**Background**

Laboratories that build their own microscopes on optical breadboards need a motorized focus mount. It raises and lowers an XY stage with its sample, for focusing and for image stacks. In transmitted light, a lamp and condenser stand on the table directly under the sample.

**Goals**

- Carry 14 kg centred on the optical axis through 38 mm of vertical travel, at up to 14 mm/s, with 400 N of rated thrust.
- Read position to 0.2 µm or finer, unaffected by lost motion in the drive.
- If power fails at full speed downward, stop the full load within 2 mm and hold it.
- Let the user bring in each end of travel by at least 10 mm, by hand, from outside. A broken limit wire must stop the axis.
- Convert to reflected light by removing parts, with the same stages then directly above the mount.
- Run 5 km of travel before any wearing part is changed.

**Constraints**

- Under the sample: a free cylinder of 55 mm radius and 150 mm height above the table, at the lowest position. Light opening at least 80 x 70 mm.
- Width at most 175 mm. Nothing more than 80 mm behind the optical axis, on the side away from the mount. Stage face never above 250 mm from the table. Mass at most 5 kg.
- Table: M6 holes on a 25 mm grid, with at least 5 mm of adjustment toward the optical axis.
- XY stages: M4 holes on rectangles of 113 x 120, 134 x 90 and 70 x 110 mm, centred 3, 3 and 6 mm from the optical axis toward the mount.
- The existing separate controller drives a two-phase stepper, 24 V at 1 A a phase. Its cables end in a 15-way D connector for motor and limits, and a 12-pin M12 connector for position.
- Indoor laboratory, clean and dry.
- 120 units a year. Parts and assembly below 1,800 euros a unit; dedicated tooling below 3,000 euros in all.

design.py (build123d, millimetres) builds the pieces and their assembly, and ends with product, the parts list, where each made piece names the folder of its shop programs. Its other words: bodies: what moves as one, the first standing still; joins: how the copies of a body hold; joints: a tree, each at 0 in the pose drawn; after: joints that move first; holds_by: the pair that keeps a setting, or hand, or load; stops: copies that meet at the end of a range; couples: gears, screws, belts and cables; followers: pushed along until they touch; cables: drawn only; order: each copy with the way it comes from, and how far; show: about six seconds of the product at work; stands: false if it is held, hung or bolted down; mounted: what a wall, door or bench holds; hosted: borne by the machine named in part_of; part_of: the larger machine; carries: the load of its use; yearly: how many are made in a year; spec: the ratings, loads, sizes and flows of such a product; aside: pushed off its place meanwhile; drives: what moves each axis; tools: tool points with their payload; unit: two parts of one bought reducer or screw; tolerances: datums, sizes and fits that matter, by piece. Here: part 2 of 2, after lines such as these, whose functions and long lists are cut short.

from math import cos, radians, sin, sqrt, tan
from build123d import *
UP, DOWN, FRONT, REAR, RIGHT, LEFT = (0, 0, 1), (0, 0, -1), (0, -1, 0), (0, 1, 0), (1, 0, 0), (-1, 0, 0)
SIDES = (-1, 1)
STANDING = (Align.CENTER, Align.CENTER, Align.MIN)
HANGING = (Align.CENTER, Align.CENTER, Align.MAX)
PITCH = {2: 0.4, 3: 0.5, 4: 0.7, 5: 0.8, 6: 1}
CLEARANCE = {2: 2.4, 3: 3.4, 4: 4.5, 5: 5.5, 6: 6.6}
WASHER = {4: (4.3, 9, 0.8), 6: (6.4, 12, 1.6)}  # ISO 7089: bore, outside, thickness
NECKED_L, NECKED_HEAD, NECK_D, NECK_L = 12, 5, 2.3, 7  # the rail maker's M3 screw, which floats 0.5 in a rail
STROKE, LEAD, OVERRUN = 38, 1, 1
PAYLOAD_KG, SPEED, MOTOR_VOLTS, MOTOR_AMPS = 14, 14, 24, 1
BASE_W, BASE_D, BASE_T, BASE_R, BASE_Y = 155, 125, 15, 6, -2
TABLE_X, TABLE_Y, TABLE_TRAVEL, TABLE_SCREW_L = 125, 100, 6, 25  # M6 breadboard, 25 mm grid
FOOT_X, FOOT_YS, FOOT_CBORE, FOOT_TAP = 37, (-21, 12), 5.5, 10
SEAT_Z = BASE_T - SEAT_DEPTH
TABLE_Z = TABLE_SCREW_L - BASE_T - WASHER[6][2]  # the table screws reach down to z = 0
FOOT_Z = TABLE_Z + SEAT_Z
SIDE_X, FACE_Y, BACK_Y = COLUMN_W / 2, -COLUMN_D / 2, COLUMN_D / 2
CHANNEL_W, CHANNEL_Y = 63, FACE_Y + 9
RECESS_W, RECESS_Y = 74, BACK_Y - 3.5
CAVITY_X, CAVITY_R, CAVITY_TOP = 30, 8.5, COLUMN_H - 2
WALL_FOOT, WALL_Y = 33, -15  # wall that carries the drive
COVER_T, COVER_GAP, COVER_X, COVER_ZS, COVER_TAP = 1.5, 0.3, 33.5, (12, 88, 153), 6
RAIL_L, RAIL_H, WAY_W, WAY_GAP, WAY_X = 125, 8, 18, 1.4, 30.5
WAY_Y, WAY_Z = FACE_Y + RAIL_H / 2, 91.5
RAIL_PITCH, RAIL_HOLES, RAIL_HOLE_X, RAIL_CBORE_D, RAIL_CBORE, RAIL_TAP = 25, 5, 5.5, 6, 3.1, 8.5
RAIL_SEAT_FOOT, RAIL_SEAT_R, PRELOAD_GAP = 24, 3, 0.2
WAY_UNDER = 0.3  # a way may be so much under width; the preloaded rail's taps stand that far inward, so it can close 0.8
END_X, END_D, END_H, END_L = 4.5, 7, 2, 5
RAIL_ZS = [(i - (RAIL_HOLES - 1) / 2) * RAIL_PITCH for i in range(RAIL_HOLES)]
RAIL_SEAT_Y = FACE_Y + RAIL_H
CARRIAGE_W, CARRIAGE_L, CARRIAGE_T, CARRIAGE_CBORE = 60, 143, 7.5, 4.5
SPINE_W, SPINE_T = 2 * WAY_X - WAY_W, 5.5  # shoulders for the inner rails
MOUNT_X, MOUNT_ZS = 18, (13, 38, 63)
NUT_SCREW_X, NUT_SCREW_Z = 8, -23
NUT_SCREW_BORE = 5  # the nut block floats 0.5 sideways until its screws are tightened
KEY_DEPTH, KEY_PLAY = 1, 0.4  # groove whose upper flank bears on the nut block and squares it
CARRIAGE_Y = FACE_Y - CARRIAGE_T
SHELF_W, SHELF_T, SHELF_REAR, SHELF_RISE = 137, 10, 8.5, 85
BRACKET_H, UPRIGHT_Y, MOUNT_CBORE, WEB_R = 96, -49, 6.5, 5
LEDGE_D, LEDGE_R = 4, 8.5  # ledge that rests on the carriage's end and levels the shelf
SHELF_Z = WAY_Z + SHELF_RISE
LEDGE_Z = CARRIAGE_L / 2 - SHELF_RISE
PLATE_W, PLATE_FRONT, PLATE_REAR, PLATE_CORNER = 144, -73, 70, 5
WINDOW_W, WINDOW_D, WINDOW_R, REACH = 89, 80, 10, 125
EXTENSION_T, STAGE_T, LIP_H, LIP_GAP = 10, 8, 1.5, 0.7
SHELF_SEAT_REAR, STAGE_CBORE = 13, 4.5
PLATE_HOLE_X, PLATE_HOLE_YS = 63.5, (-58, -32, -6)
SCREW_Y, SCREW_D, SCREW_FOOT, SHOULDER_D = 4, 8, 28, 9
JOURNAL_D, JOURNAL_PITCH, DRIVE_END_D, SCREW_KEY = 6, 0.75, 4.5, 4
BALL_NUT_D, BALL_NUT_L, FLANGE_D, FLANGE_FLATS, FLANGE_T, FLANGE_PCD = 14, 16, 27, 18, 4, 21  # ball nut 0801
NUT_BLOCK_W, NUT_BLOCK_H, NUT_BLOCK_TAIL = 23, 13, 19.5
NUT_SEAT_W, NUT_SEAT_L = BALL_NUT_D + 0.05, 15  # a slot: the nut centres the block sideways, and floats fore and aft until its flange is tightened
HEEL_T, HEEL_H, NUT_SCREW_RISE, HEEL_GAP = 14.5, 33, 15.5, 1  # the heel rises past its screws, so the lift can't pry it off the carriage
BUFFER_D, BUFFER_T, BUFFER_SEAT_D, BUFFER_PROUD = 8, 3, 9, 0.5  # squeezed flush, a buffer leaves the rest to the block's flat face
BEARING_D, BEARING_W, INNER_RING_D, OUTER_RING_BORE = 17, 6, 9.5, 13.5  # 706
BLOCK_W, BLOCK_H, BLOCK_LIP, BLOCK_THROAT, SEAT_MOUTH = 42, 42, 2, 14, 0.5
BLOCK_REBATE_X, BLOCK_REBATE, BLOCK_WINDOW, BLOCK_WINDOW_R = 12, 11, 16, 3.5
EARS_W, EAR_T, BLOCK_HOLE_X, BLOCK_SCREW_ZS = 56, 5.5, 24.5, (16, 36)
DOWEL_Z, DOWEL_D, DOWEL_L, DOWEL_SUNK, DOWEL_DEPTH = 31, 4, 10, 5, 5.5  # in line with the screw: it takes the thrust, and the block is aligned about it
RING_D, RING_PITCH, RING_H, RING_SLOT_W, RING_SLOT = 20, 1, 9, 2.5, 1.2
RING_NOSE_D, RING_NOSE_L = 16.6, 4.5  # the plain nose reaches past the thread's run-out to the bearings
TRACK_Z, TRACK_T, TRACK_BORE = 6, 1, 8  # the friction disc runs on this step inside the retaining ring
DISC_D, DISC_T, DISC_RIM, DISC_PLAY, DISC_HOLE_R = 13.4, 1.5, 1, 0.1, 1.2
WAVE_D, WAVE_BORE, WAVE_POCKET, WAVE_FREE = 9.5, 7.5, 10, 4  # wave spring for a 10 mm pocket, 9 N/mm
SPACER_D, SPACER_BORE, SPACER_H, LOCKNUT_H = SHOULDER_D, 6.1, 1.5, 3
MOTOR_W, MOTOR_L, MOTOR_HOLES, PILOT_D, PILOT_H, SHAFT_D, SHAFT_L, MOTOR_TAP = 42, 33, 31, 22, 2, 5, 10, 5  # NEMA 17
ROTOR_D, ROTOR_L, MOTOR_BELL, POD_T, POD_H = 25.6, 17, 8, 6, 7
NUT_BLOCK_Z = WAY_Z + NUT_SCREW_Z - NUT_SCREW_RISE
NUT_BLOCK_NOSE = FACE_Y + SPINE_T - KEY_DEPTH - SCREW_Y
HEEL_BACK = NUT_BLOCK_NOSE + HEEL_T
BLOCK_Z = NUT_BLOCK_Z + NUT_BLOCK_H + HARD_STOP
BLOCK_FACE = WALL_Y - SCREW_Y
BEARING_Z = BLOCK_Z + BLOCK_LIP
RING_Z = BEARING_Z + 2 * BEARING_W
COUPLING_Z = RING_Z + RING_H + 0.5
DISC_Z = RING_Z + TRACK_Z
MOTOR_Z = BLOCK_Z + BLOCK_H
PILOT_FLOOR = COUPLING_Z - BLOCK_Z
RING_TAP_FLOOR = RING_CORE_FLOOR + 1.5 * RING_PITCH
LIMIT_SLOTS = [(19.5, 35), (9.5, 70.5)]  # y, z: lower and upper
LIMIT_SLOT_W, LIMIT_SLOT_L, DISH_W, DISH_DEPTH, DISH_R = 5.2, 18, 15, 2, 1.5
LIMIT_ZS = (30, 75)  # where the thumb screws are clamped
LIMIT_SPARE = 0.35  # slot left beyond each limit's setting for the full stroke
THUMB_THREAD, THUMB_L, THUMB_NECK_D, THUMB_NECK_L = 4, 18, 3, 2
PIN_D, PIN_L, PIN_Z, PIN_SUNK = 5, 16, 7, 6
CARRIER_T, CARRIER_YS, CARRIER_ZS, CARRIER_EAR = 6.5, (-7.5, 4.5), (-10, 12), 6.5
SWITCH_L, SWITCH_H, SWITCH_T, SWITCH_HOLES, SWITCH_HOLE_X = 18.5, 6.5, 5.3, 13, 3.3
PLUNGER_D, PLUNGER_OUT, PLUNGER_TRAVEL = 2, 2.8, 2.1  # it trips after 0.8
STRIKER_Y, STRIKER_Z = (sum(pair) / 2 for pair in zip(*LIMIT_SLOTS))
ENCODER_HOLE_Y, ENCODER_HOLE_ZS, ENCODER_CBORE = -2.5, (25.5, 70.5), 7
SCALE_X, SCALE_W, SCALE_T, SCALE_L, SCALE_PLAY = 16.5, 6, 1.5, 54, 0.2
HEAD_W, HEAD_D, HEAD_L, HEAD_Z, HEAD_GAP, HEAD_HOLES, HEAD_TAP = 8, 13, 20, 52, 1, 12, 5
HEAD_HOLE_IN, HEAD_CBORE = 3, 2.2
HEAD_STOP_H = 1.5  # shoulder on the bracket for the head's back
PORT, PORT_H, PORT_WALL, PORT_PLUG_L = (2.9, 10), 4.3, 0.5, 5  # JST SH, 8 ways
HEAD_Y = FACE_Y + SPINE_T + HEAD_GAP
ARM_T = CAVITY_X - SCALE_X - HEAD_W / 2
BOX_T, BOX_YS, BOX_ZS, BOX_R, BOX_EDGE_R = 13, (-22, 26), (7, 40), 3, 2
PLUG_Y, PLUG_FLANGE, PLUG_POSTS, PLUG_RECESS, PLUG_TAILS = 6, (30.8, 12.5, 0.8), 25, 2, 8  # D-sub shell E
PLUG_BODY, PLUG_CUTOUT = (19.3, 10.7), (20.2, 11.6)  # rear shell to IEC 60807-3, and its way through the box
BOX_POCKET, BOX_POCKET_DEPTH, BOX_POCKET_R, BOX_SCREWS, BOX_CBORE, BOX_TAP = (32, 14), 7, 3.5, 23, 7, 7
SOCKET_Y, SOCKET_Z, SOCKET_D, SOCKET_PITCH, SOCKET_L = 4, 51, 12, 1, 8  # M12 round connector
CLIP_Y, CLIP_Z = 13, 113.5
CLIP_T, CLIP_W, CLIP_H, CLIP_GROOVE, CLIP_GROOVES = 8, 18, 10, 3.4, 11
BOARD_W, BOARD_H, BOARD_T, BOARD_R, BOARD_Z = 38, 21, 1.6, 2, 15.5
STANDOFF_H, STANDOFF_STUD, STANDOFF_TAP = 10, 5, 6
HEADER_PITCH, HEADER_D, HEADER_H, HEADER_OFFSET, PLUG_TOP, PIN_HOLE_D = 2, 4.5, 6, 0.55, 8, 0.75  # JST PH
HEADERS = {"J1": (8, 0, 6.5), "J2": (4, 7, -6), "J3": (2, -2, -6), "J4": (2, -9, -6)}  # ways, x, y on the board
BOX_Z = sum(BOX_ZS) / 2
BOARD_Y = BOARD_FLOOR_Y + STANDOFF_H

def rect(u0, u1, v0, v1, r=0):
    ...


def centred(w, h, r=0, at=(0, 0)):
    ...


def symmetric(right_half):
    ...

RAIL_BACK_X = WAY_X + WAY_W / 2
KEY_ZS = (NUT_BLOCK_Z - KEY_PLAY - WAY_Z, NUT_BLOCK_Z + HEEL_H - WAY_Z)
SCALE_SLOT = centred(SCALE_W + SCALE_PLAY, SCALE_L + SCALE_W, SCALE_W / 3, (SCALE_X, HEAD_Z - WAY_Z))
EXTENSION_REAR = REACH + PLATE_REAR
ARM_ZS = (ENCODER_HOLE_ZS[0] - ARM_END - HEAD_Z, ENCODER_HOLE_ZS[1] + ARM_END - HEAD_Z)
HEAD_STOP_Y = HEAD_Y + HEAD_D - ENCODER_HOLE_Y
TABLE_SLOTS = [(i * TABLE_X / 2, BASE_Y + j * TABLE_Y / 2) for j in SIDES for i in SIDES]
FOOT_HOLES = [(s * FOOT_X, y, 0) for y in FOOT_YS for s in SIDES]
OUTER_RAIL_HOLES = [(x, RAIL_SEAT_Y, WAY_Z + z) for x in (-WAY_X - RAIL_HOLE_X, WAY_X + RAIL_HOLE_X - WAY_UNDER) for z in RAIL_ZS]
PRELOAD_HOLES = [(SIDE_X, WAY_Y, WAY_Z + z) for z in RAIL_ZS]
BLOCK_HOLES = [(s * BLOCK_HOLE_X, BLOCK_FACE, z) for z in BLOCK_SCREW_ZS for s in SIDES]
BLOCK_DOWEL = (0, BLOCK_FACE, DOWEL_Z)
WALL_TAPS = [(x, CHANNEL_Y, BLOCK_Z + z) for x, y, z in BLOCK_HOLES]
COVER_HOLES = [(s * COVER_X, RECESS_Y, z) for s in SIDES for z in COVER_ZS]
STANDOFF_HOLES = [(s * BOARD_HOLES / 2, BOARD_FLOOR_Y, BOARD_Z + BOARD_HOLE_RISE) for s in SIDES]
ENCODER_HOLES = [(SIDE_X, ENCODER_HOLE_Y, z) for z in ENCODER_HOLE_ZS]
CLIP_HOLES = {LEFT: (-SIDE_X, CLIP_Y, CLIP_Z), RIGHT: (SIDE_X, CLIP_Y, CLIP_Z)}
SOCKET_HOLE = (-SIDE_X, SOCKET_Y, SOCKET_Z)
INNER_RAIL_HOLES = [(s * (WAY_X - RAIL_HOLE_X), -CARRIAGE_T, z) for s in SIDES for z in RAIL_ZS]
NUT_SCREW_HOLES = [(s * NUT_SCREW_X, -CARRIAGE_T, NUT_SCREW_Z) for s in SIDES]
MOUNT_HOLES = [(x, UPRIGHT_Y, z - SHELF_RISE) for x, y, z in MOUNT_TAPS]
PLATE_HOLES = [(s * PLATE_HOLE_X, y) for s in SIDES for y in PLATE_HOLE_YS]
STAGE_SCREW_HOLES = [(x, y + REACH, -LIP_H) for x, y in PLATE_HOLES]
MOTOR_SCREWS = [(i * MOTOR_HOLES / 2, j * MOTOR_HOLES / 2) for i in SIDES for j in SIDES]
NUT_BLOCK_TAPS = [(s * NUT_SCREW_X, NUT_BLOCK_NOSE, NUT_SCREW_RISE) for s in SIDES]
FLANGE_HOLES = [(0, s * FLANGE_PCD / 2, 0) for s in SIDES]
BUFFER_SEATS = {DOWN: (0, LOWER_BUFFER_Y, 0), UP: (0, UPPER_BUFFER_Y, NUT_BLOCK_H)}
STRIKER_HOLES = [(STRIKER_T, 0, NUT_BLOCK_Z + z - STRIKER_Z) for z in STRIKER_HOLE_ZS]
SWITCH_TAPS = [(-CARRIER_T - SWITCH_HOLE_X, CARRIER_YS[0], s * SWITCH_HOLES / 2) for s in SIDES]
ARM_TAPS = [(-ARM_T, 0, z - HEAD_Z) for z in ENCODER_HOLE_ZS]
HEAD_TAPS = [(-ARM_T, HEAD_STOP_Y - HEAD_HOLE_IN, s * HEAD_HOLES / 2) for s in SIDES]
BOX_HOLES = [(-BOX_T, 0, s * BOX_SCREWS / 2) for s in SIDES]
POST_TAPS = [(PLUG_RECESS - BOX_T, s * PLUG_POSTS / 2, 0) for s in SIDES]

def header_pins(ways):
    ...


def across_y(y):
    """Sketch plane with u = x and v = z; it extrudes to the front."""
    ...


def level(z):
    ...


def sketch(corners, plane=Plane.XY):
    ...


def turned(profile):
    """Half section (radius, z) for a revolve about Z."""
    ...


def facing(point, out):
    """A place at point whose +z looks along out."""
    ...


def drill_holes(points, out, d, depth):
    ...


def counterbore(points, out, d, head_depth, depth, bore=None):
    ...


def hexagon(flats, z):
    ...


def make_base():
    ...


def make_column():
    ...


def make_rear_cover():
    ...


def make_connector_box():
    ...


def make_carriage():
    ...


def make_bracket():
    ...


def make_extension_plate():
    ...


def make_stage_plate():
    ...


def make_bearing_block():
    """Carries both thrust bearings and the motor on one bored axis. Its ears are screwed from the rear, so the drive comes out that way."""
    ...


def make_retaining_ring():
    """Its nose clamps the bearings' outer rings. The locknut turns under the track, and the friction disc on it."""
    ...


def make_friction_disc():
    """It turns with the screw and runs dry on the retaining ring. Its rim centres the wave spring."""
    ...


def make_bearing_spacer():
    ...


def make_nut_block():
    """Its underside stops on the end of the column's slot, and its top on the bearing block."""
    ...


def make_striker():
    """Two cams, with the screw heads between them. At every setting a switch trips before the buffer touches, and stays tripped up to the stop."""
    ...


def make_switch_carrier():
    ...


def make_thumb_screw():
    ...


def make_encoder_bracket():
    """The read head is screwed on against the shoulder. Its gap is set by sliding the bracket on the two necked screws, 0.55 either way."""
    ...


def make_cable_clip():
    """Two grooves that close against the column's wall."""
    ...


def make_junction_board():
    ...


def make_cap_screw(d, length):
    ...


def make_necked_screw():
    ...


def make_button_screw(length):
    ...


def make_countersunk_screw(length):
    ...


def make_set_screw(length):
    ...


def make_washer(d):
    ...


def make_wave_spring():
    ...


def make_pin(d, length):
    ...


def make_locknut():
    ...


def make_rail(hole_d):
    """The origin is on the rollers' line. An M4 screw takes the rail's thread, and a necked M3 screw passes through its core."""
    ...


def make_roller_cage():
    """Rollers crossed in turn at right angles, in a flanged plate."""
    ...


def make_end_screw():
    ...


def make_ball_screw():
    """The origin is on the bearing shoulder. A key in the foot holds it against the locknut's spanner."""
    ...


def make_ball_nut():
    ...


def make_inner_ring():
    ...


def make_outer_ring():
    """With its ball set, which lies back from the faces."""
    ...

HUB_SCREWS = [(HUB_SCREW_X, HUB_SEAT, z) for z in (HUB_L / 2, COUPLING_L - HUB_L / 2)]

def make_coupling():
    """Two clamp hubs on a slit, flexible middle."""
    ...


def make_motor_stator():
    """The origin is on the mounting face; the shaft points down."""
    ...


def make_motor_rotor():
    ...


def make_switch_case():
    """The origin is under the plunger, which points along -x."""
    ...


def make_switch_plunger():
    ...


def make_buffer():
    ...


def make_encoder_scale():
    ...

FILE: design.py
def make_read_head():
    """The origin is the middle of the optical face."""
    with BuildPart() as head:
        Box(HEAD_W, HEAD_D, HEAD_L, align=(Align.CENTER, Align.MIN, Align.CENTER))
        chamfer(head.edges().filter_by(Axis.X), 0.5)
        extrude(sketch(centred(SCALE_W - 1, SCALE_W), across_y(0)), -0.3, mode=Mode.SUBTRACT)
        counterbore([(-HEAD_W / 2, HEAD_D - HEAD_HOLE_IN, z) for x, y, z in HEAD_TAPS], LEFT, 2, HEAD_CBORE, HEAD_W)
        # Shrouded header on the back, with a keyway
        extrude(sketch(centred(*PORT), across_y(HEAD_D)), -PORT_H)
        mouth = across_y(HEAD_D + PORT_H)
        extrude(sketch(centred(*(size - 2 * PORT_WALL for size in PORT)), mouth), PORT_H - 1, mode=Mode.SUBTRACT)
        extrude(sketch(rect(0, PORT[0] / 2, -0.5, 0.5), mouth), PORT_H - 1, mode=Mode.SUBTRACT)
    return head.part


def make_encoder_plug():
    """The origin is the middle of its tip. It passes through the round socket's tapped hole."""
    w, h, grip = PORT[0] - 2 * PORT_WALL, PORT[1] - 2 * PORT_WALL, 0.04
    with BuildPart() as plug:
        extrude(sketch(centred(w + grip, h + grip), across_y(0)), -PORT_PLUG_L)
        extrude(sketch(centred(PORT[0], h + grip), across_y(PORT_PLUG_L)), 1)
        extrude(sketch(rect(0, PORT[0] / 2, -0.4, 0.4), across_y(0)), -PORT_PLUG_L)
    return plug.part


def make_d_plug():
    """The origin is on the back of the flange; the pins point along +z."""
    def d_shape(w, h, r):
        lean = h * tan(radians(10))
        return symmetric([(w / 2 - lean, -h / 2, r), (w / 2, h / 2, r)])

    w, h, t = PLUG_FLANGE
    with BuildPart() as plug:
        extrude(sketch(centred(w, h, 1)), t)
        extrude(sketch(d_shape(18, 9.2, 2.5), level(t)), 5.9)
        extrude(sketch(d_shape(17, 8.2, 2), level(t)), 5.9, mode=Mode.SUBTRACT)
        extrude(sketch(d_shape(*PLUG_BODY, 2.5)), -5)
        with Locations(*[(2.29 * (i - 2) + (0.57 if row else -0.57), 1.98 * row, -PLUG_TAILS) for row in (-1, 0, 1) for i in range(5)]):
            Cylinder(0.5, PLUG_TAILS + 6, align=STANDING)
        with GridLocations(PLUG_POSTS, 0, 2, 1):
            Hole(1.6)
    return plug.part


def make_standoff(flats, height, bore):
    """A hexagon post with an M3 stud."""
    with BuildPart() as post:
        extrude(hexagon(flats, 0), height)
        Cylinder(1.5, STANDOFF_STUD, align=HANGING)
        drill_holes([(0, 0, height)], UP, bore, height - 0.8)
    return post.part


def make_encoder_socket():
    with BuildPart() as socket:
        extrude(hexagon(14, 0), 3.5)
        Cylinder(SOCKET_D / 2 + 0.5, 12, align=STANDING)
        Cylinder(SOCKET_D / 2, SOCKET_L, align=HANGING)
        revolve(turned(rect(4.1, 5.5, 5, 12)), Axis.Z, mode=Mode.SUBTRACT)
        for radius, count in ((1.1, 3), (2.9, 9)):
            with Locations((0, 0, 12)), PolarLocations(radius, count):
                Hole(0.35, 5)
    return socket.part


def make_header(ways):
    """A shrouded header with a keyway in its +y wall."""
    w = ways * HEADER_PITCH + 1.9
    with BuildPart() as header:
        extrude(sketch(centred(w, HEADER_D, at=(0, -HEADER_OFFSET))), HEADER_H)
        extrude(sketch(centred(w - 1, HEADER_D - 1, at=(0, -HEADER_OFFSET)), level(1.5)), HEADER_H, mode=Mode.SUBTRACT)
        extrude(sketch(rect(-0.5, 0.5, 0, HEADER_D), level(1.5)), HEADER_H, mode=Mode.SUBTRACT)
        with Locations(*header_pins(ways)):
            Box(0.5, 0.5, 3.4, align=HANGING)
    return header.part


def make_plug(ways):
    w, grip = ways * HEADER_PITCH + 1.9, 0.04
    with BuildPart() as plug:
        extrude(sketch(centred(w - 1 + grip, HEADER_D - 1 + grip, at=(0, -HEADER_OFFSET)), level(1.5)), PLUG_TOP - 1.5)
        extrude(sketch(centred(w, HEADER_D, at=(0, -HEADER_OFFSET)), level(PLUG_TOP - 1)), 1)
        extrude(sketch(rect(-0.4, 0.4, 0, HEADER_D / 2 - HEADER_OFFSET), level(1.5)), PLUG_TOP - 1.5)
    return plug.part


# Places

ON_TABLE = Pos(0, 0, TABLE_Z)
ON_COLUMN = Pos(0, 0, FOOT_Z)
ON_CARRIAGE = ON_COLUMN * Pos(0, FACE_Y, WAY_Z)
ON_SHELF = ON_COLUMN * Pos(0, 0, SHELF_Z)
ON_SCREW = ON_COLUMN * Pos(0, SCREW_Y, 0)
ON_BLOCK = ON_SCREW * Pos(0, 0, BLOCK_Z)
ON_NUT = ON_SCREW * Pos(0, 0, NUT_BLOCK_Z)
ON_STRIKER = ON_COLUMN * Pos(NUT_BLOCK_W / 2, STRIKER_Y, STRIKER_Z)
ON_ARM = ON_COLUMN * Pos(CAVITY_X, ENCODER_HOLE_Y, HEAD_Z)
ON_BOX = ON_COLUMN * Pos(-SIDE_X, PLUG_Y, BOX_Z)
ON_PLUG = ON_BOX * Plane((PLUG_RECESS - BOX_T, 0, 0), FRONT, LEFT).location
ON_BOARD = ON_COLUMN * Plane((0, BOARD_Y, BOARD_Z), LEFT, REAR).location
ON_HEADER = {name: ON_BOARD * Pos(x, y, BOARD_T) for name, (ways, x, y) in HEADERS.items()}
WAYS = [ON_COLUMN * Pos(s * WAY_X, WAY_Y, WAY_Z) * Rot(0, 90 - 90 * s, 0) for s in SIDES]
LIMITS = [ON_COLUMN * Pos(CAVITY_X, y, z) * Rot(90 + 90 * s, 0, 0) for s, (y, middle), z in zip(SIDES, LIMIT_SLOTS, LIMIT_ZS)]
PORT_FLOOR = HEAD_Y + HEAD_D + 1
DISH_FLOOR = SIDE_X - DISH_DEPTH - CAVITY_X


def seated(frame, points, out, sunk=0):
    """Places of fasteners in a hole pattern; their heads bear so far under the mouths."""
    return [frame * facing(point, out) * Pos(0, 0, -sunk) for point in points]


if __name__ == "__main__":
    m3x10, m3x12, m4x16, m5x14 = make_cap_screw(3, 10), make_cap_screw(3, 12), make_cap_screw(4, 16), make_cap_screw(5, 14)
    button_screw, necked_screw = make_button_screw(6), make_necked_screw()
    table_screws = [(x, y - TABLE_TRAVEL / 2, BASE_T) for x, y in TABLE_SLOTS]
    rails = WAYS + [way * Rot(0, 0, 180) for way in WAYS]
    assembly = Compound(children=[
        ON_TABLE * make_base(),  # Base-1
        *[at * make_washer(6) for at in seated(ON_TABLE, table_screws, UP)],  # Table washer
        *[at * make_cap_screw(6, TABLE_SCREW_L) for at in seated(ON_TABLE, table_screws, UP, -WASHER[6][2])],  # Table screw
        ON_COLUMN * make_column(),  # Column-1
        *[at * m5x14 for at in seated(ON_TABLE, FOOT_HOLES, DOWN, FOOT_CBORE)],  # Foot screw
        ON_COLUMN * Plane((0, RECESS_Y, 0), LEFT, REAR).location * make_rear_cover(),  # Rear cover-1
        *[at * button_screw for at in seated(ON_COLUMN, COVER_HOLES, REAR, -COVER_T)],  # Cover screw

        *[at * make_rail(4 - PITCH[4]) for at in rails[:2]],  # Outer rail
        *[at * make_rail(4) for at in rails[2:]],  # Inner rail
        *[at * make_roller_cage() for at in WAYS],  # Roller cage
        *[at * facing((END_X, 0, s * RAIL_L / 2), (0, 0, s)) * make_end_screw() for at in rails for s in SIDES],  # End screw
        *[at * necked_screw for at in seated(ON_COLUMN, OUTER_RAIL_HOLES, FRONT, RAIL_CBORE - RAIL_H)],  # Rail screw
        *[at * make_set_screw(SIDE_X - RAIL_BACK_X) for at in seated(ON_COLUMN, PRELOAD_HOLES, RIGHT)],  # Preload screw, thread lock

        ON_CARRIAGE * make_carriage(),  # Carriage-1
        *[at * make_cap_screw(4, 8) for at in seated(ON_CARRIAGE, INNER_RAIL_HOLES, FRONT, CARRIAGE_CBORE)],  # Carriage screw, thread lock
        ON_SHELF * make_bracket(),  # Bracket-1
        *[at * m5x14 for at in seated(ON_SHELF, MOUNT_HOLES, FRONT, MOUNT_CBORE)],  # Bracket screw
        ON_SHELF * make_extension_plate(),  # Extension plate-1
        *[at * m4x16 for at in seated(ON_SHELF, [(x, y, -SHELF_T) for x, y in PLATE_HOLES], DOWN)],  # Shelf screw
        ON_SHELF * Pos(0, REACH, EXTENSION_T) * make_stage_plate(),  # Stage plate-1
        *[at * make_cap_screw(4, 14) for at in seated(ON_SHELF, STAGE_SCREW_HOLES, DOWN, STAGE_CBORE)],  # Stage screw

        ON_BLOCK * make_bearing_block(),  # Bearing block-1
        ON_BLOCK * facing(BLOCK_DOWEL, FRONT) * Pos(0, 0, -DOWEL_SUNK) * make_pin(DOWEL_D, DOWEL_L),  # Block dowel-1
        *[at * m3x10 for at in seated(ON_BLOCK, BLOCK_HOLES, REAR, -EAR_T)],  # Block screw
        *[ON_SCREW * Pos(0, 0, BEARING_Z + i * BEARING_W) * make_outer_ring() for i in range(2)],  # Bearing outer ring
        *[ON_SCREW * Pos(0, 0, BEARING_Z + i * BEARING_W) * make_inner_ring() for i in range(2)],  # Bearing inner ring
        ON_SCREW * Pos(0, 0, RING_Z) * make_retaining_ring(),  # Retaining ring-1
        ON_SCREW * Pos(0, 0, BEARING_Z) * make_ball_screw(),  # Ball screw-1
        ON_SCREW * Pos(0, 0, RING_Z) * make_bearing_spacer(),  # Bearing spacer-1
        ON_SCREW * Pos(0, 0, RING_Z + SPACER_H) * make_locknut(),  # Locknut, thread lock-1
        ON_SCREW * Pos(0, 0, DISC_Z) * make_friction_disc(),  # Friction disc-1
        ON_SCREW * Pos(0, 0, DISC_Z + DISC_T) * make_wave_spring(),  # Wave spring-1
        ON_SCREW * Pos(0, 0, COUPLING_Z) * make_coupling(),  # Coupling-1
        *[at * make_cap_screw(2, 6) for at in seated(ON_SCREW * Pos(0, 0, COUPLING_Z), HUB_SCREWS, REAR)],  # Hub screw, thread lock
        ON_SCREW * Pos(0, 0, MOTOR_Z) * make_motor_stator(),  # Motor stator-1
        ON_SCREW * Pos(0, 0, MOTOR_Z) * make_motor_rotor(),  # Motor rotor-1
        *[at * make_cap_screw(3, 35) for at in seated(ON_BLOCK, [(x, y, BLOCK_REBATE) for x, y in MOTOR_SCREWS], DOWN)],  # Motor screw
        ON_NUT * make_ball_nut(),  # Ball nut-1
        ON_NUT * make_nut_block(),  # Nut block-1
        *[at * m3x10 for at in seated(ON_NUT, FLANGE_HOLES, DOWN, -FLANGE_T)],  # Flange screw, thread lock
        *[at * m4x16 for at in seated(ON_CARRIAGE, NUT_SCREW_HOLES, FRONT, CARRIAGE_CBORE)],  # Nut block screw, thread lock
        *[at * make_buffer() for out, point in BUFFER_SEATS.items() for at in seated(ON_NUT, [point], out, -BUFFER_PROUD)],  # Buffer

        ON_STRIKER * make_striker(),  # Striker-1
        *[at * button_screw for at in seated(ON_STRIKER, STRIKER_HOLES, RIGHT)],  # Striker screw, thread lock
        *[at * make_switch_carrier() for at in LIMITS],  # Switch carrier
        *[at * facing((-PIN_SUNK, 0, PIN_Z), RIGHT) * make_pin(PIN_D, PIN_L) for at in LIMITS],  # Guide pin
        *[at * Pos(-CARRIER_T, 0, 0) * make_switch_case() for at in LIMITS],  # Limit switch
        *[at * Pos(-CARRIER_T - SWITCH_H, 0, 0) * make_switch_plunger() for at in LIMITS],  # Switch plunger
        *[at * facing((x, SWITCH_T / 2, z), REAR) * make_button_screw(10) for at in LIMITS for x, y, z in SWITCH_TAPS],  # Switch screw
        *[at * facing((DISH_FLOOR, 0, 0), RIGHT) * make_washer(4) for at in LIMITS],  # Thumb washer
        *[at * facing((DISH_FLOOR + WASHER[4][2], 0, 0), RIGHT) * make_thumb_screw() for at in LIMITS],  # Thumb screw

        ON_COLUMN * Pos(SCALE_X, FACE_Y + SPINE_T, HEAD_Z) * make_encoder_scale(),  # Encoder scale-1
        ON_COLUMN * Pos(SCALE_X, HEAD_Y, HEAD_Z) * make_read_head(),  # Encoder read head-1
        ON_ARM * make_encoder_bracket(),  # Encoder bracket-1
        *[at * make_cap_screw(2, 10) for at in seated(ON_ARM, HEAD_TAPS, LEFT, HEAD_CBORE - HEAD_W)],  # Read head screw
        *[at * necked_screw for at in seated(ON_COLUMN, ENCODER_HOLES, RIGHT, ENCODER_CBORE)],  # Encoder screw
        ON_COLUMN * facing(SOCKET_HOLE, LEFT) * make_encoder_socket(),  # Encoder socket-1
        ON_COLUMN * Pos(SCALE_X, PORT_FLOOR, HEAD_Z) * make_encoder_plug(),  # Encoder plug-1

        ON_BOX * make_connector_box(),  # Connector box-1
        *[at * m3x12 for at in seated(ON_BOX, BOX_HOLES, LEFT, BOX_CBORE)],  # Box screw
        ON_PLUG * make_d_plug(),  # D plug-1
        *[at * make_standoff(4.75, 5, 2.8) for at in seated(ON_BOX, POST_TAPS, LEFT, -PLUG_FLANGE[2])],  # Jack post
        *[ON_COLUMN * Pos(s * CAVITY_X, CLIP_Y, CLIP_Z) * Rot(0, 0, 90 - 90 * s) * make_cable_clip() for s in SIDES],  # Cable clip
        *[ON_COLUMN * facing(point, out) * make_countersunk_screw(20) for out, point in CLIP_HOLES.items()],  # Clip screw
        *[at * make_standoff(5, STANDOFF_H, 3) for at in seated(ON_COLUMN, STANDOFF_HOLES, REAR)],  # Standoff
        ON_BOARD * make_junction_board(),  # Junction board-1
        *[at * button_screw for at in seated(ON_COLUMN, STANDOFF_HOLES, REAR, -STANDOFF_H - BOARD_T)],  # Board screw
        ON_HEADER["J1"] * make_header(8),  # Harness header-1
        ON_HEADER["J1"] * make_plug(8),  # Harness plug-1
        ON_HEADER["J2"] * make_header(4),  # Motor header-1
        ON_HEADER["J2"] * make_plug(4),  # Motor plug-1
        *[ON_HEADER[name] * make_header(2) for name in ("J3", "J4")],  # Limit header
        *[ON_HEADER[name] * make_plug(2) for name in ("J3", "J4")],  # Limit plug
    ])


# The product

def copies(name, count, first=1):
    return [f"{name}-{i}" for i in range(first, first + count)]


def made(name, material="aluminium 6061-T6", finish="#343434 anodised aluminium", **more):
    return {name: {"folder": name.lower().replace(" ", "_"), "material": material, "finish": finish, **more}}


def thread(d, start, way, length, male=False, pitch=None):
    return {"male": male, "d": d, "pitch": pitch or PITCH[d], "from": list(start), "to": [p + w * length for p, w in zip(start, way)]}


def black(name):
    return {"bought": name, "finish": "blackened steel"}


def unit(name, finish, grams, material="steel", **more):
    return {"bought": name, "finish": finish, "material": material, "grams": grams, **more}


def put(names, way=None, travel=None):
    step = {"put": [names] if isinstance(names, str) else names}
    return {**step, "from": way, "travel": travel} if way else step


def lead(d, finish, *points, start="frame"):
    """A cable from the body start along the frame; each point is x, y, height above the column's foot, and the way it runs."""
    return {"d": d, "finish": finish, "through": [["frame" if i else start, [x, y, FOOT_Z + z], way] for i, (x, y, z, way) in enumerate(points)]}


def plug_top(name, ways_off_centre=0):
    ways, x, y = HEADERS[name]
    return -x - ways_off_centre * HEADER_PITCH, BOARD_Y + BOARD_T + PLUG_TOP, BOARD_Z + y - HEADER_OFFSET


def way_group(i, lower, upper):
    return {"group": f"roller way {i}", "steps": [
        put([f"Outer rail-{i}", f"Roller cage-{i}", f"Inner rail-{i}"]),
        put([f"End screw-{n}" for n in lower], DOWN, 10),
        put([f"End screw-{n}" for n in upper], UP, 10)]}


def positioned(points, out, d, zone, sunk=1):
    """Position tolerances of a hole pattern, each given so far under its mouth."""
    return [{"at": [p - sunk * o for p, o in zip(point, out)], "d": d, "position": zone} for point in points]


def limit_carrier(i):
    return [*[f"{name}-{i}" for name in ("Switch carrier", "Guide pin", "Limit switch", "Thumb washer", "Thumb screw")], *copies("Switch screw", 2, 2 * i - 1)]


def limit_setting(i):
    """Outward the thumb screw meets the end of its slot, and inward the guide pin."""
    side, (y, z) = SIDES[i - 1], LIMIT_SLOTS[i - 1]
    off_centre, half = abs(LIMIT_ZS[i - 1] - z), (LIMIT_SLOT_L + LIMIT_SLOT_W) / 2
    return {f"Thumb screw-{i}": side * (half - off_centre - THUMB_THREAD / 2), f"Guide pin-{i}": -side * (half + off_centre - PIN_Z - PIN_D / 2)}


def limit_group(i, screw_side):
    return {"group": f"limit {i}", "steps": [
        put(f"Switch carrier-{i}"),
        put(f"Guide pin-{i}", RIGHT, 10),
        put([f"Limit switch-{i}", f"Switch plunger-{i}"], screw_side, 10),
        put(copies("Switch screw", 2, 2 * i - 1), screw_side, 15)]}


ROLLER_WAY = "crossed-roller way 3 x 125, 18 x 8, with anti-creep rack"
BALL_SCREW = "ground ball screw 0801, 8 mm, lead 1 mm, C3, with preloaded flanged nut, static rating 3.9 kN, drag 10 to 18 mN m"
BEARING = "angular contact ball bearing 706A, 6 x 17 x 6, 30 deg, matched pair"
MOTOR = "hybrid stepper motor NEMA 17, 42 x 33, short shaft 5 x 10, 1.8 deg, 1 A, 0.26 N m, detent 16 mN m"
SWITCH = "sealed micro switch 18.5 x 6.5 x 5.3, pin plunger with 2.1 mm travel, leads, normally closed, 30 V 0.1 A"
END_THREADS = [thread(3, (END_X, 0, s * RAIL_L / 2), (0, 0, -s), END_L + 1.5) for s in SIDES]
RIGHT_WAY = ["Outer rail-2", "Roller cage-2", "Inner rail-2", *copies("End screw", 2, 3), *copies("End screw", 2, 7)]
STUD = thread(3, (0, 0, 0), DOWN, STANDOFF_STUD, male=True)
STAGE_POINT = [0, REACH, FOOT_Z + SHELF_Z + EXTENSION_T + STAGE_T]
RAIL_SEAT_POINT = WAY_Z + RAIL_PITCH / 2
SWITCH_X = CAVITY_X - CARRIER_T - SWITCH_H / 2
TAILS_X = PLUG_RECESS + PLUG_TAILS - SIDE_X - BOX_T
ENDS, LIMIT_POINTS = ((1, "lower"), (2, "upper")), [list(at.position) for at in LIMITS]
FULL_STROKE = {f"{end} setting": limit_setting(i)[f"Thumb screw-{i}"] - SIDES[i - 1] * LIMIT_SPARE for i, end in ENDS}
GROOVE_X, GROOVE_YS = CAVITY_X - CLIP_GROOVE / 2, [CLIP_Y + s * CLIP_GROOVES / 2 for s in SIDES]
CLIP_LOOP = [(GROOVE_X, CLIP_Y + CLIP_GROOVES / 2 * cos(a), CLIP_Z + CLIP_H + CLIP_GROOVES / 2 * sin(a), (0, -sin(a), cos(a)))
             for a in map(radians, range(0, 181, 45))]  # slack for setting the upper limit

product = {
    "name": "Motorized microscope focus mount",
    "yearly": 120,
    "pieces": {
        **made("Base"), **made("Column"), **made("Connector box"), **made("Carriage"), **made("Bracket"),
        **made("Extension plate"), **made("Stage plate"), **made("Nut block"), **made("Encoder bracket"),
        **made("Rear cover", "aluminium 5052-H32"),
        **made("Bearing block", threads=[thread(RING_D, (0, 0, PILOT_FLOOR), DOWN, PILOT_FLOOR - RING_TAP_FLOOR, pitch=RING_PITCH)]),
        **made("Switch carrier", threads=[thread(THUMB_THREAD, (0, 0, 0), LEFT, CARRIER_T)]),
        # The retaining ring is set with thread lock; it is listed by its thread alone
        **made("Retaining ring", "stainless steel 303", "stainless steel", threads=[thread(RING_D, (0, 0, RING_NOSE_L), UP, RING_H - RING_NOSE_L, True, RING_PITCH)]),
        **made("Thumb screw", "stainless steel 303", "stainless steel", threads=[thread(THUMB_THREAD, (0, 0, -THUMB_L), UP, THUMB_L - THUMB_NECK_L, True)]),
        **made("Bearing spacer", "stainless steel 303", "stainless steel"),
        **made("Striker", "stainless steel 303", "stainless steel"),
        **made("Cable clip", "acetal (POM)", "white plastic"), **made("Friction disc", "acetal (POM)", "white plastic"),
        **made("Junction board", "FR4", "green plastic"),
        # All four rails are one catalogue part, tapped M4: the outer ones have the thread's core, which their M3 screws pass
        "Outer rail": unit(ROLLER_WAY, "stainless steel", 55, threads=END_THREADS),
        "Inner rail": unit(ROLLER_WAY, "stainless steel", 54, threads=END_THREADS + [thread(4, (RAIL_HOLE_X, RAIL_H / 2, z), FRONT, RAIL_H - RAIL_CBORE) for z in RAIL_ZS]),
        "Roller cage": unit(ROLLER_WAY, "blackened steel", 4),
        "End screw": unit("end screw M3x5 for roller rails", "stainless steel", 0.8, threads=[thread(3, (0, 0, 0), DOWN, END_L, male=True)]),
        **{name: unit("necked socket screw M3x12 for roller rails, shank 2.3, head 5", "grey steel", 0.7,
                      threads=[thread(3, (0, 0, -NECKED_L), UP, NECKED_L - NECK_L, male=True)])
           for name in ("Rail screw", "Encoder screw")},
        "Ball screw": unit(BALL_SCREW, "steel", 30, threads=[thread(JOURNAL_D, (0, 0, COUPLING_Z - BEARING_Z), DOWN, RING_H, True, JOURNAL_PITCH)]),
        "Ball nut": unit(BALL_SCREW, "steel", 22),
        "Bearing outer ring": unit(BEARING, "steel", 4.2),
        "Bearing inner ring": unit(BEARING, "steel", 1.8),
        "Wave spring": unit(f"crest-to-crest wave spring 10 x 7 with shim ends, free length {WAVE_FREE} mm, 18 N at 2 mm", "stainless steel", 0.2, "stainless steel"),
        "Coupling": unit("slit coupling 16 x 16 with clamp hubs, bores 4.5 and 5, 0.5 N m", "aluminium", 7, "aluminium",
                         threads=[thread(2, (x, -0.3, z), FRONT, 5) for x, y, z in HUB_SCREWS]),
        "Motor stator": unit(MOTOR, "dark grey paint", 170, threads=[thread(3, (x, y, 0), UP, MOTOR_TAP) for x, y in MOTOR_SCREWS]),
        "Motor rotor": unit(MOTOR, "steel", 60),
        "Limit switch": unit(SWITCH, "black plastic", 1, "PBT"),
        "Switch plunger": unit(SWITCH, "red plastic", 0.02, "acetal"),
        "Buffer": unit("polyurethane buffer pad 8 x 3, 90 Shore A", "orange rubber", 0.2, "rubber"),
        "Encoder scale": unit("glass encoder scale 54 x 6 x 1.5, 20 um pitch", "chrome", 1.2, "glass"),
        "Encoder read head": unit("optical linear encoder read head with 8-way header, 0.1 um, RS-422, 5 V 0.15 A", "dark grey paint", 5, "aluminium"),
        "Encoder socket": unit("round panel socket M12, 12-pin, positionable, with 0.2 m lead, 30 V 1.5 A", "nickel", 12, "brass",
                               threads=[thread(SOCKET_D, (0, 0, 0), DOWN, SOCKET_L, True, SOCKET_PITCH)]),

        "Encoder plug": unit("JST SH plug SHR-08V-S with contacts, 1 A", "white plastic", 0.1, "PBT"),
        "D plug": unit("D-sub panel connector, 15-way, shell E, solder cups, 3 A", "nickel", 7),
        "Jack post": unit("D-sub jack post 4-40 with M3 stud", "nickel", 0.7, "brass", threads=[STUD]),
        "Standoff": unit("hexagon standoff M3 x 10, male-female", "brass", 1.6, "brass", threads=[STUD, thread(3, (0, 0, STANDOFF_H), DOWN, STANDOFF_H - 0.8)]),
        "Harness header": unit("JST PH header B8B-PH-K, 2 A", "white plastic", 0.5, "PA6"),
        "Motor header": unit("JST PH header B4B-PH-K, 2 A", "white plastic", 0.3, "PA6"),
        "Limit header": unit("JST PH header B2B-PH-K, 2 A", "white plastic", 0.2, "PA6"),
        "Harness plug": unit("JST PH plug PHR-8 with contacts, 2 A", "white plastic", 0.5, "PA6"),
        "Motor plug": unit("JST PH plug PHR-4 with contacts, 2 A", "white plastic", 0.3, "PA6"),
        "Limit plug": unit("JST PH plug PHR-2 with contacts, 2 A", "white plastic", 0.2, "PA6"),
        "Table screw": {**black("ISO4762 M6x25"), "hosted": True},
        "Table washer": {"bought": "ISO7089 M6", "finish": "stainless steel"},
        "Thumb washer": {"bought": "ISO7089 M4", "finish": "stainless steel"},
        "Clip screw": {"bought": "ISO10642 M3x20", "finish": "stainless steel"},
        "Preload screw, thread lock": {"bought": "ISO4026 M3x4", "finish": "grey steel"},
        "Locknut, thread lock": {"bought": "ISO4035 M6x0.75"},
        "Block dowel": {"bought": "ISO2338 4x10"},
        "Guide pin": {"bought": "ISO2338 5x16"},
        "Hub screw, thread lock": black("ISO4762 M2x6"),
        "Motor screw": black("ISO4762 M3x35"),
        "Carriage screw, thread lock": black("ISO4762 M4x8"),
        "Stage screw": black("ISO4762 M4x14"),
        "Switch screw": black("ISO7380 M3x10"),
        "Read head screw": black("ISO4762 M2x10"),
        "Box screw": black("ISO4762 M3x12"),
        **{name: black("ISO7380 M3x6") for name in ("Cover screw", "Striker screw, thread lock", "Board screw")},
        **{name: black("ISO4762 M3x10") for name in ("Block screw", "Flange screw, thread lock")},
        **{name: black("ISO4762 M4x16") for name in ("Shelf screw", "Nut block screw, thread lock")},
        **{name: black("ISO4762 M5x14") for name in ("Foot screw", "Bracket screw")},
    },
    "bodies": {
        "frame": ["Base-1", "Column-1"],
        "carriage": ["Carriage-1", "Bracket-1", "Extension plate-1", "Stage plate-1", "Nut block-1", "Ball nut-1", "Striker-1", "Encoder scale-1",
                     *copies("Inner rail", 2), *copies("End screw", 4, 5), *copies("Carriage screw, thread lock", 10), *copies("Bracket screw", 6),
                     *copies("Shelf screw", 6), *copies("Stage screw", 6), *copies("Flange screw, thread lock", 2), *copies("Nut block screw, thread lock", 2),
                     *copies("Buffer", 2), *copies("Striker screw, thread lock", 2)],
        "spindle": ["Ball screw-1", "Bearing spacer-1", "Locknut, thread lock-1", "Friction disc-1", "Wave spring-1", "Coupling-1", "Motor rotor-1",
                    *copies("Bearing inner ring", 2), *copies("Hub screw, thread lock", 2)],
        "left cage": ["Roller cage-1"],
        "right cage": ["Roller cage-2"],
        "lower carrier": limit_carrier(1),
        "upper carrier": limit_carrier(2),
        "lower plunger": ["Switch plunger-1"],
        "upper plunger": ["Switch plunger-2"],
    },
    "joins": [
        ["Block dowel-1", "Bearing block-1", "press"],
        *[[f"Guide pin-{i}", f"Switch carrier-{i}", "press"] for i in (1, 2)],
        *[[buffer, "Nut block-1", "glue"] for buffer in copies("Buffer", 2)],
        ["Coupling-1", "Ball screw-1", "clamp"],
        ["Coupling-1", "Motor rotor-1", "clamp"],
        ["Encoder scale-1", "Carriage-1", "glue"],
        *[[header, "Junction board-1", "solder"] for header in ("Harness header-1", "Motor header-1", *copies("Limit header", 2))],
        # The plugs are held by their friction locks and come out by hand
        *[[f"{name} plug-{i}", f"{name} header-{i}", "press"] for name, i in (("Harness", 1), ("Motor", 1), ("Limit", 1), ("Limit", 2))],
        ["Encoder plug-1", "Encoder read head-1", "press"],
    ],
    "joints": [
        {"name": "focus", "type": "slide", "on": "frame", "moves": "carriage", "at": [0, WAY_Y, FOOT_Z + WAY_Z], "axis": UP, "range": [-STROKE / 2, STROKE / 2],
         "after": FULL_STROKE},
        {"name": "spindle", "type": "hinge", "on": "frame", "moves": "spindle", "at": [0, SCREW_Y, FOOT_Z + BEARING_Z + BEARING_W], "axis": UP,
         "holds_by": ["Friction disc-1", "Retaining ring-1"]},
        *[{"name": f"{side} cage", "type": "slide", "on": "frame", "moves": f"{side} cage", "at": list(at.position), "axis": UP, "range": [-STROKE / 4, STROKE / 4]}
          for side, at in zip(("left", "right"), WAYS)],
        # Each limit is slid along its slot by hand and clamped by its thumb screw. Fully out it trips 19.5 from the middle, and fully in 7.8.
        *[{"name": f"{end} setting", "type": "slide", "on": "frame", "moves": f"{end} carrier", "at": LIMIT_POINTS[i - 1], "axis": UP,
           "range": sorted(limit_setting(i).values()), "holds_by": [f"Thumb washer-{i}", "Column-1"]} for i, end in ENDS],
        *[{"name": f"{end} limit", "type": "slide", "on": f"{end} carrier", "moves": f"{end} plunger", "at": [SWITCH_X, *LIMIT_POINTS[i - 1][1:]], "axis": RIGHT,
           "range": [0, PLUNGER_TRAVEL]} for i, end in ENDS],
    ],
    "stops": [
        {"joint": "focus", "at": -STROKE / 2 - OVERRUN, "between": ["Buffer-1", "Column-1"]},
        {"joint": "focus", "at": STROKE / 2 + OVERRUN, "between": ["Buffer-2", "Bearing block-1"]},
        *[{"joint": f"{end} setting", "at": at, "between": [copy, "Column-1"]} for i, end in ENDS for copy, at in limit_setting(i).items()],
    ],
    "couples": [
        {"follows": "spindle", "drive": "focus", "ratio": -360 / LEAD, "between": ["Ball screw-1", "Ball nut-1"], "unit": True},
        *[{"follows": f"{side} cage", "drive": "focus", "ratio": 0.5, "between": [f"Roller cage-{i}", f"Inner rail-{i}"], "unit": True}
          for i, side in ((1, "left"), (2, "right"))],
    ],
    "followers": [{"joint": f"{end} limit", "between": [f"Switch plunger-{i}", "Striker-1"], "toward": -1} for i, end in ENDS],
    # 14 mm/s is 840 rpm, where the motor gives about 0.14 N m, or 450 N after the highest drag; the full load takes 0.09 N m.
    # Peak is the stall at 0.26 N m, which one thrust bearing (2.4 kN static), the nut and both stops bear.
    # The full load turns the screw back with 23 mN m. Friction disc (15 to 38), nut (10 to 18) and bearings (4) drag with 29 at least,
    # so without current it stops within 1 mm from full speed, and stays. There is no switched brake.
    "drives": [{"joint": "focus", "by": ["Motor stator-1", "Motor rotor-1"], "rated": 400, "peak": 1300, "speed": SPEED, "brake": False}],
    "tools": [{"on": "Stage plate-1", "at": STAGE_POINT, "payload_kg": PAYLOAD_KG}],
    "carries": [{"on": ["Stage plate-1"], "newtons": round(PAYLOAD_KG * 9.81)}],
    # Supply: all rails come from the separate controller, which also has the stop command; there is no brake or fan.
    #   Motor, 24 V chopped to 1 A a phase: controller's stepper driver, D plug, harness, J1, J2, motor lead.
    #   Limits, 5 V, 2 mA: controller's limit inputs, D plug, harness, J1, then J3 and J4 to the normally closed switches.
    #   Encoder, 5 V, 0.15 A: controller's RS-422 counter input, round socket, its lead, the plug on the read head.
    "cables": [
        lead(3, "grey rubber", (-MOTOR_W / 2 - POD_T / 2, SCREW_Y, MOTOR_Z + MOTOR_L - MOTOR_BELL - 2, DOWN),
             (-GROOVE_X, GROOVE_YS[0], CLIP_Z + CLIP_H, DOWN), (-GROOVE_X, GROOVE_YS[0], CLIP_Z - CLIP_H, DOWN),
             (-27.5, 21, 60, DOWN), (-27.5, 21, 22, DOWN), (-17, 19, 9, RIGHT), (*plug_top("J2"), FRONT)),
        # The harness keeps the motor's four wires and the limits' four in sleeves of their own
        lead(3, "blue rubber", (*plug_top("J1", 2), REAR), (-14, 18.5, 22, LEFT), (TAILS_X, PLUG_Y, BOX_Z + 2, LEFT)),
        lead(2.4, "white rubber", (*plug_top("J1", -2), REAR), (-7, 19, 18.5, LEFT), (-16, 18, 18.5, (-6, -1, 0)), (TAILS_X, PLUG_Y, BOX_Z - 2, LEFT)),
        lead(1.5, "red rubber", (SWITCH_X, LIMIT_SLOTS[0][0], LIMIT_ZS[0] - SWITCH_L / 2, DOWN),
             (12, 21, 8, LEFT), (*plug_top("J3"), FRONT), start="lower carrier"),
        lead(1.5, "yellow rubber", (SWITCH_X, LIMIT_SLOTS[1][0], LIMIT_ZS[1] + SWITCH_L / 2, UP),
             (GROOVE_X, GROOVE_YS[1], CLIP_Z - CLIP_H / 2, UP), *CLIP_LOOP, (GROOVE_X, GROOVE_YS[0], CLIP_Z - CLIP_H / 2, DOWN),
             (GROOVE_X, 3.5, 88, DOWN), (28, 4, 26, DOWN), (16, 15, 9, LEFT), (*plug_top("J4"), FRONT), start="upper carrier"),
        lead(2.4, "black rubber", (SCALE_X, PORT_FLOOR + PORT_PLUG_L, HEAD_Z, REAR), (19, 5, 43, DOWN), (19, 5, 24, DOWN),
             (10, 5, BOARD_Z, LEFT), (-13, 5, BOARD_Z, LEFT), (-22, SOCKET_Y, 24, UP), (-22, SOCKET_Y, 41, UP), (SOCKET_L - SIDE_X, SOCKET_Y, SOCKET_Z, LEFT)),
    ],
    "order": [
        {"group": "column", "steps": [
            put("Column-1"),
            # The head is held against its shoulder while it is screwed on; the bracket's screws stay loose until the gap is set
            {"group": "encoder", "steps": [put("Encoder bracket-1"), put("Encoder read head-1", LEFT, 15), put(copies("Read head screw", 2), LEFT, 20)]},
            put("@encoder", REAR, 60), put(copies("Encoder screw", 2), RIGHT, 25),
            # The socket is screwed home with its lead and plug hanging free in the column
            put("Encoder socket-1", LEFT, 15),
            put(copies("Standoff", 2), REAR, 50),
            {"group": "board", "steps": [put("Junction board-1"), put(["Harness header-1", "Motor header-1", *copies("Limit header", 2)], REAR, 10)]},
            put("@board", REAR, 40), put(copies("Board screw", 2), REAR, 40), put("Encoder plug-1", REAR, 40),
            limit_group(1, REAR), {"put": ["@limit 1"], "path": [[-12, 0, 0], [0, 40, 0]]},
            limit_group(2, FRONT), {"put": ["@limit 2"], "path": [[-12, 0, 0], [0, 40, 0]]},
            put(copies("Thumb washer", 2), RIGHT, 10), put(copies("Thumb screw", 2), RIGHT, 25),
            {"group": "drive", "steps": [
                put("Bearing block-1"),
                put("Block dowel-1", FRONT, 10),
                put(["Bearing outer ring-1", "Bearing inner ring-1"], UP, 45),
                put(["Bearing outer ring-2", "Bearing inner ring-2"], UP, 40),
                {"group": "ball screw", "steps": [
                    put("Nut block-1"), put("Buffer-1", DOWN, 10), put("Buffer-2", UP, 10),
                    # The flange screws are left finger-tight
                    put(["Ball screw-1", "Ball nut-1"], DOWN, 70), put(copies("Flange screw, thread lock", 2), DOWN, 15)]},
                put("@ball screw", DOWN, 35),
                put("Bearing spacer-1", UP, 35), put("Locknut, thread lock-1", UP, 35), put("Retaining ring-1", UP, 35),
                # The coupling is pushed down on the screw's step, which loads the spring, and clamped there
                put("Friction disc-1", UP, 30), put("Wave spring-1", UP, 30),
                {"group": "coupling", "steps": [put("Coupling-1"), put(copies("Hub screw, thread lock", 2), REAR, 15)]},
                put("@coupling", UP, 25),
                put(["Motor stator-1", "Motor rotor-1"], UP, 20), put(copies("Motor screw", 4), DOWN, 70),
                put("Striker-1", RIGHT, 15), put(copies("Striker screw, thread lock", 2), RIGHT, 15)]},
            # The block's screws are left snug until it is aligned
            put("@drive", REAR, 60), put(copies("Block screw", 4), REAR, 55),
            put(copies("Cable clip", 2), REAR, 30), put("Clip screw-1", LEFT, 25), put("Clip screw-2", RIGHT, 25),
            way_group(1, (2, 6), (1, 5)), put("@roller way 1", FRONT, 15), way_group(2, (3, 7), (4, 8)), put("@roller way 2", FRONT, 15),
            # The left rail is tightened against its wall. The right way is slid over its taps to pass the screws' threads, and left snug.
            put(copies("Rail screw", 5), FRONT, 20),
            {**put(copies("Rail screw", 5, 6), FRONT, 20), "aside": {copy: [-WAY_UNDER, 0, 0] for copy in RIGHT_WAY}},
            {"group": "carriage", "steps": [put("Carriage-1"), put("Encoder scale-1", REAR, 10)]},
            put("@carriage", FRONT, 15), put(copies("Carriage screw, thread lock", 10), FRONT, 15),
            # The preload is set from the middle outward, and the right rail tightened
            put(copies("Preload screw, thread lock", 5), RIGHT, 10),
            # Aligning the screw: a dial gauge on the carriage reads the side of the nut block, which is still free, at both ends of the stroke.
            # The bearing block is swung about its dowel until the readings agree within 0.01, and its screws are tightened from the rear.
            # Joining the nut, at the top of the stroke: the nut has placed the block sideways (float 0.5, bands 0.46), and the block's screws are
            # tightened. The flange has then found its place fore and aft (float 0.19, bands 0.14), and is tightened last, through the foot.
            put(copies("Nut block screw, thread lock", 2), FRONT, 25),
            # Setting the encoder, at the top of the stroke: a 1 mm plastic shim goes between head and scale from below, the bracket is
            # pushed forward onto it from the rear (float 0.55, bands 0.4), and its two screws are tightened in the right wall.
            {"group": "connector", "steps": [put("Connector box-1"), put("D plug-1", LEFT, 15), put(copies("Jack post", 2), LEFT, 15)]},
            put("@connector", LEFT, 15), put(copies("Box screw", 2), LEFT, 25),
            put(["Harness plug-1", "Motor plug-1", *copies("Limit plug", 2)], REAR, 35),
            put("Rear cover-1", REAR, 10), put(copies("Cover screw", 6), REAR, 15)]},
        put("Base-1"), put("@column", UP, 20), put(copies("Foot screw", 4), DOWN, 25),
        put("Bracket-1", FRONT, 60), put(copies("Bracket screw", 6), FRONT, 45),
        put("Extension plate-1", UP, 15), put(copies("Shelf screw", 6), DOWN, 100),
        put("Stage plate-1", UP, 15), put(copies("Stage screw", 6), DOWN, 25),
        put(copies("Table washer", 4), UP, 10), put(copies("Table screw", 4), UP, 30),
    ],
    "show": [{"move": FULL_STROKE, "seconds": 0.5},
             *[{"move": {"focus": z}, "seconds": seconds} for z, seconds in ((-STROKE / 2, 1.4), (STROKE / 2, 2.8), (12, 0.5), (8, 0.4), (4, 0.4), (0, 0.4))]],
    "tolerances": {
        "Column": {"general": "ISO 2768-mK", "datums": [[0, 0, 0], [-WAY_X - RAIL_HOLE_X, RAIL_SEAT_Y, RAIL_SEAT_POINT], [-RAIL_BACK_X, WAY_Y, WAY_Z]],
                   "features": [{"at": [WAY_X + RAIL_HOLE_X, RAIL_SEAT_Y, RAIL_SEAT_POINT], "place": 0.02, "ra": 0.8},
                                {"at": [RAIL_BACK_X + PRELOAD_GAP, WAY_Y, RAIL_SEAT_POINT], "place": 0.05},
                                {"at": [BLOCK_REBATE_X, WALL_Y, BLOCK_Z + DOWEL_Z], "place": 0.05},
                                {"at": [CAVITY_X, ENCODER_HOLE_Y, HEAD_Z], "place": 0.05},
                                {"at": [0, (CHANNEL_Y + WALL_Y) / 2, BLOCK_Z + DOWEL_Z], "size": "H7", "position": 0.02},
                                *positioned(OUTER_RAIL_HOLES + WALL_TAPS, FRONT, 3, 0.1),
                                *positioned(ENCODER_HOLES, RIGHT, CLEARANCE[3], 0.1, ENCODER_CBORE + 1)]},
        "Carriage": {"general": "ISO 2768-mK", "datums": [[-WAY_X + RAIL_HOLE_X, 0, RAIL_PITCH / 2], [-SPINE_W / 2, SPINE_T / 2, 0], [0, -CARRIAGE_T / 2, CARRIAGE_L / 2]],
                     "features": [{"at": [WAY_X - RAIL_HOLE_X, 0, RAIL_PITCH / 2], "place": 0.02, "ra": 0.8}, {"at": [SPINE_W / 2, SPINE_T / 2, 0], "place": 0.02},
                                  {"at": [0, SPINE_T - KEY_DEPTH, NUT_SCREW_Z], "place": 0.02}, {"at": [0, SPINE_T - KEY_DEPTH / 2, KEY_ZS[1]], "place": 0.02},
                                  {"at": [0, -CARRIAGE_T, MOUNT_ZS[1]], "place": 0.03},
                                  {"at": [SCALE_X, SPINE_T - SCALE_T, HEAD_Z - WAY_Z], "place": 0.03},
                                  {"at": [SCALE_SLOT[0][0], SPINE_T - SCALE_T / 2, HEAD_Z - WAY_Z - SCALE_L / 4], "place": 0.05},
                                  *positioned(INNER_RAIL_HOLES, FRONT, CLEARANCE[4], 0.1, CARRIAGE_CBORE + 1),
                                  *positioned(NUT_SCREW_HOLES, FRONT, NUT_SCREW_BORE, 0.06, CARRIAGE_CBORE + 1)]},
        "Nut block": {"general": "ISO 2768-fH", "datums": [[0, NUT_BLOCK_NOSE, NUT_SCREW_RISE], [NUT_SCREW_X, HEEL_BACK, 0], [-NUT_SEAT_W / 2, 0, NUT_BLOCK_H / 2]],
                      "features": [{"at": [0, NUT_BLOCK_NOSE + HEEL_T / 2, HEEL_H], "place": 0.03},
                                   {"at": [NUT_SEAT_W / 2, 0, NUT_BLOCK_H / 2], "place": 0.02},
                                   *positioned(FLANGE_HOLES, DOWN, 3, 0.06), *positioned(NUT_BLOCK_TAPS, FRONT, 4, 0.06)]},
        "Encoder bracket": {"general": "ISO 2768-fH", "datums": [[0, 0, 0], [-ARM_T - HEAD_STOP_H / 2, HEAD_STOP_Y, 0], [-ARM_T / 2, 0, ARM_ZS[0]]],
                            "features": [{"at": [-ARM_T, HEAD_STOP_Y - HEAD_HOLE_IN, 0], "place": 0.03},
                                         *positioned(ARM_TAPS, LEFT, 3, 0.1), *positioned(HEAD_TAPS, LEFT, 2, 0.1)]},
        "Retaining ring": {"general": "ISO 2768-fH", "datums": [[(BLOCK_THROAT + RING_NOSE_D) / 4, 0, 0]],
                           "features": [{"at": [(TRACK_BORE + DISC_D) / 4, 0, TRACK_Z], "place": 0.05, "ra": 0.8}]},
        "Friction disc": {"general": "ISO 2768-fH", "datums": [[(TRACK_BORE + DISC_D) / 4, 0, 0]],
                          "features": [{"at": [(WAVE_BORE + WAVE_D) / 4, 0, DISC_T], "place": 0.05}]},
        "Bracket": {"general": "ISO 2768-mK", "datums": [[0, CARRIAGE_Y, -BRACKET_H / 2], [0, CARRIAGE_Y + LEDGE_D / 2, LEDGE_Z]],
                    "features": [{"at": [0, UPRIGHT_Y, 0], "place": 0.03}]},
        **{name: {"general": "ISO 2768-mK", "datums": [[0, PLATE_HOLE_YS[0], 0]], "features": [{"at": [0, PLATE_HOLE_YS[0], top], "place": 0.05}]}
           for name, top in (("Extension plate", EXTENSION_T), ("Stage plate", STAGE_T))},
        "Base": {"general": "ISO 2768-mK", "datums": [[0, 0, 0]], "features": [{"at": [0, 0, SEAT_Z], "place": 0.05}]},
        "Bearing block": {"general": "ISO 2768-mK", "datums": [[BLOCK_REBATE_X, BLOCK_FACE, DOWEL_Z], [BEARING_D / 2, 0, BLOCK_LIP + BEARING_W], [BLOCK_W / 3, 0, BLOCK_H]],
                          "features": [{"at": [BEARING_D / 2, 0, BLOCK_LIP + BEARING_W], "size": "H7", "position": 0.04, "ra": 0.8},
                                       {"at": [-PILOT_D / 2, 0, BLOCK_H - PILOT_H], "size": "H7", "position": 0.03},
                                       {"at": [0, BLOCK_FACE + DOWEL_SUNK / 2, DOWEL_Z], "size": "H7", "position": 0.02},
                                       *positioned(BLOCK_HOLES, FRONT, CLEARANCE[3], 0.1)]},
    },
    "stands": False,
    "mounted": ["Base-1", *copies("Table screw", 4)],
    "part_of": "microscope on an optical breadboard",
    "spec": {
        "grams": 4400,
        "size": [BASE_W, EXTENSION_REAR - PLATE_FRONT, None],
        "volts": MOTOR_VOLTS,
        "work": [{"drive": "focus", "by": "motor", "out": "focus", "travel": STROKE, "newtons": round(PAYLOAD_KG * 9.81), "rated": 400}],
    },
}
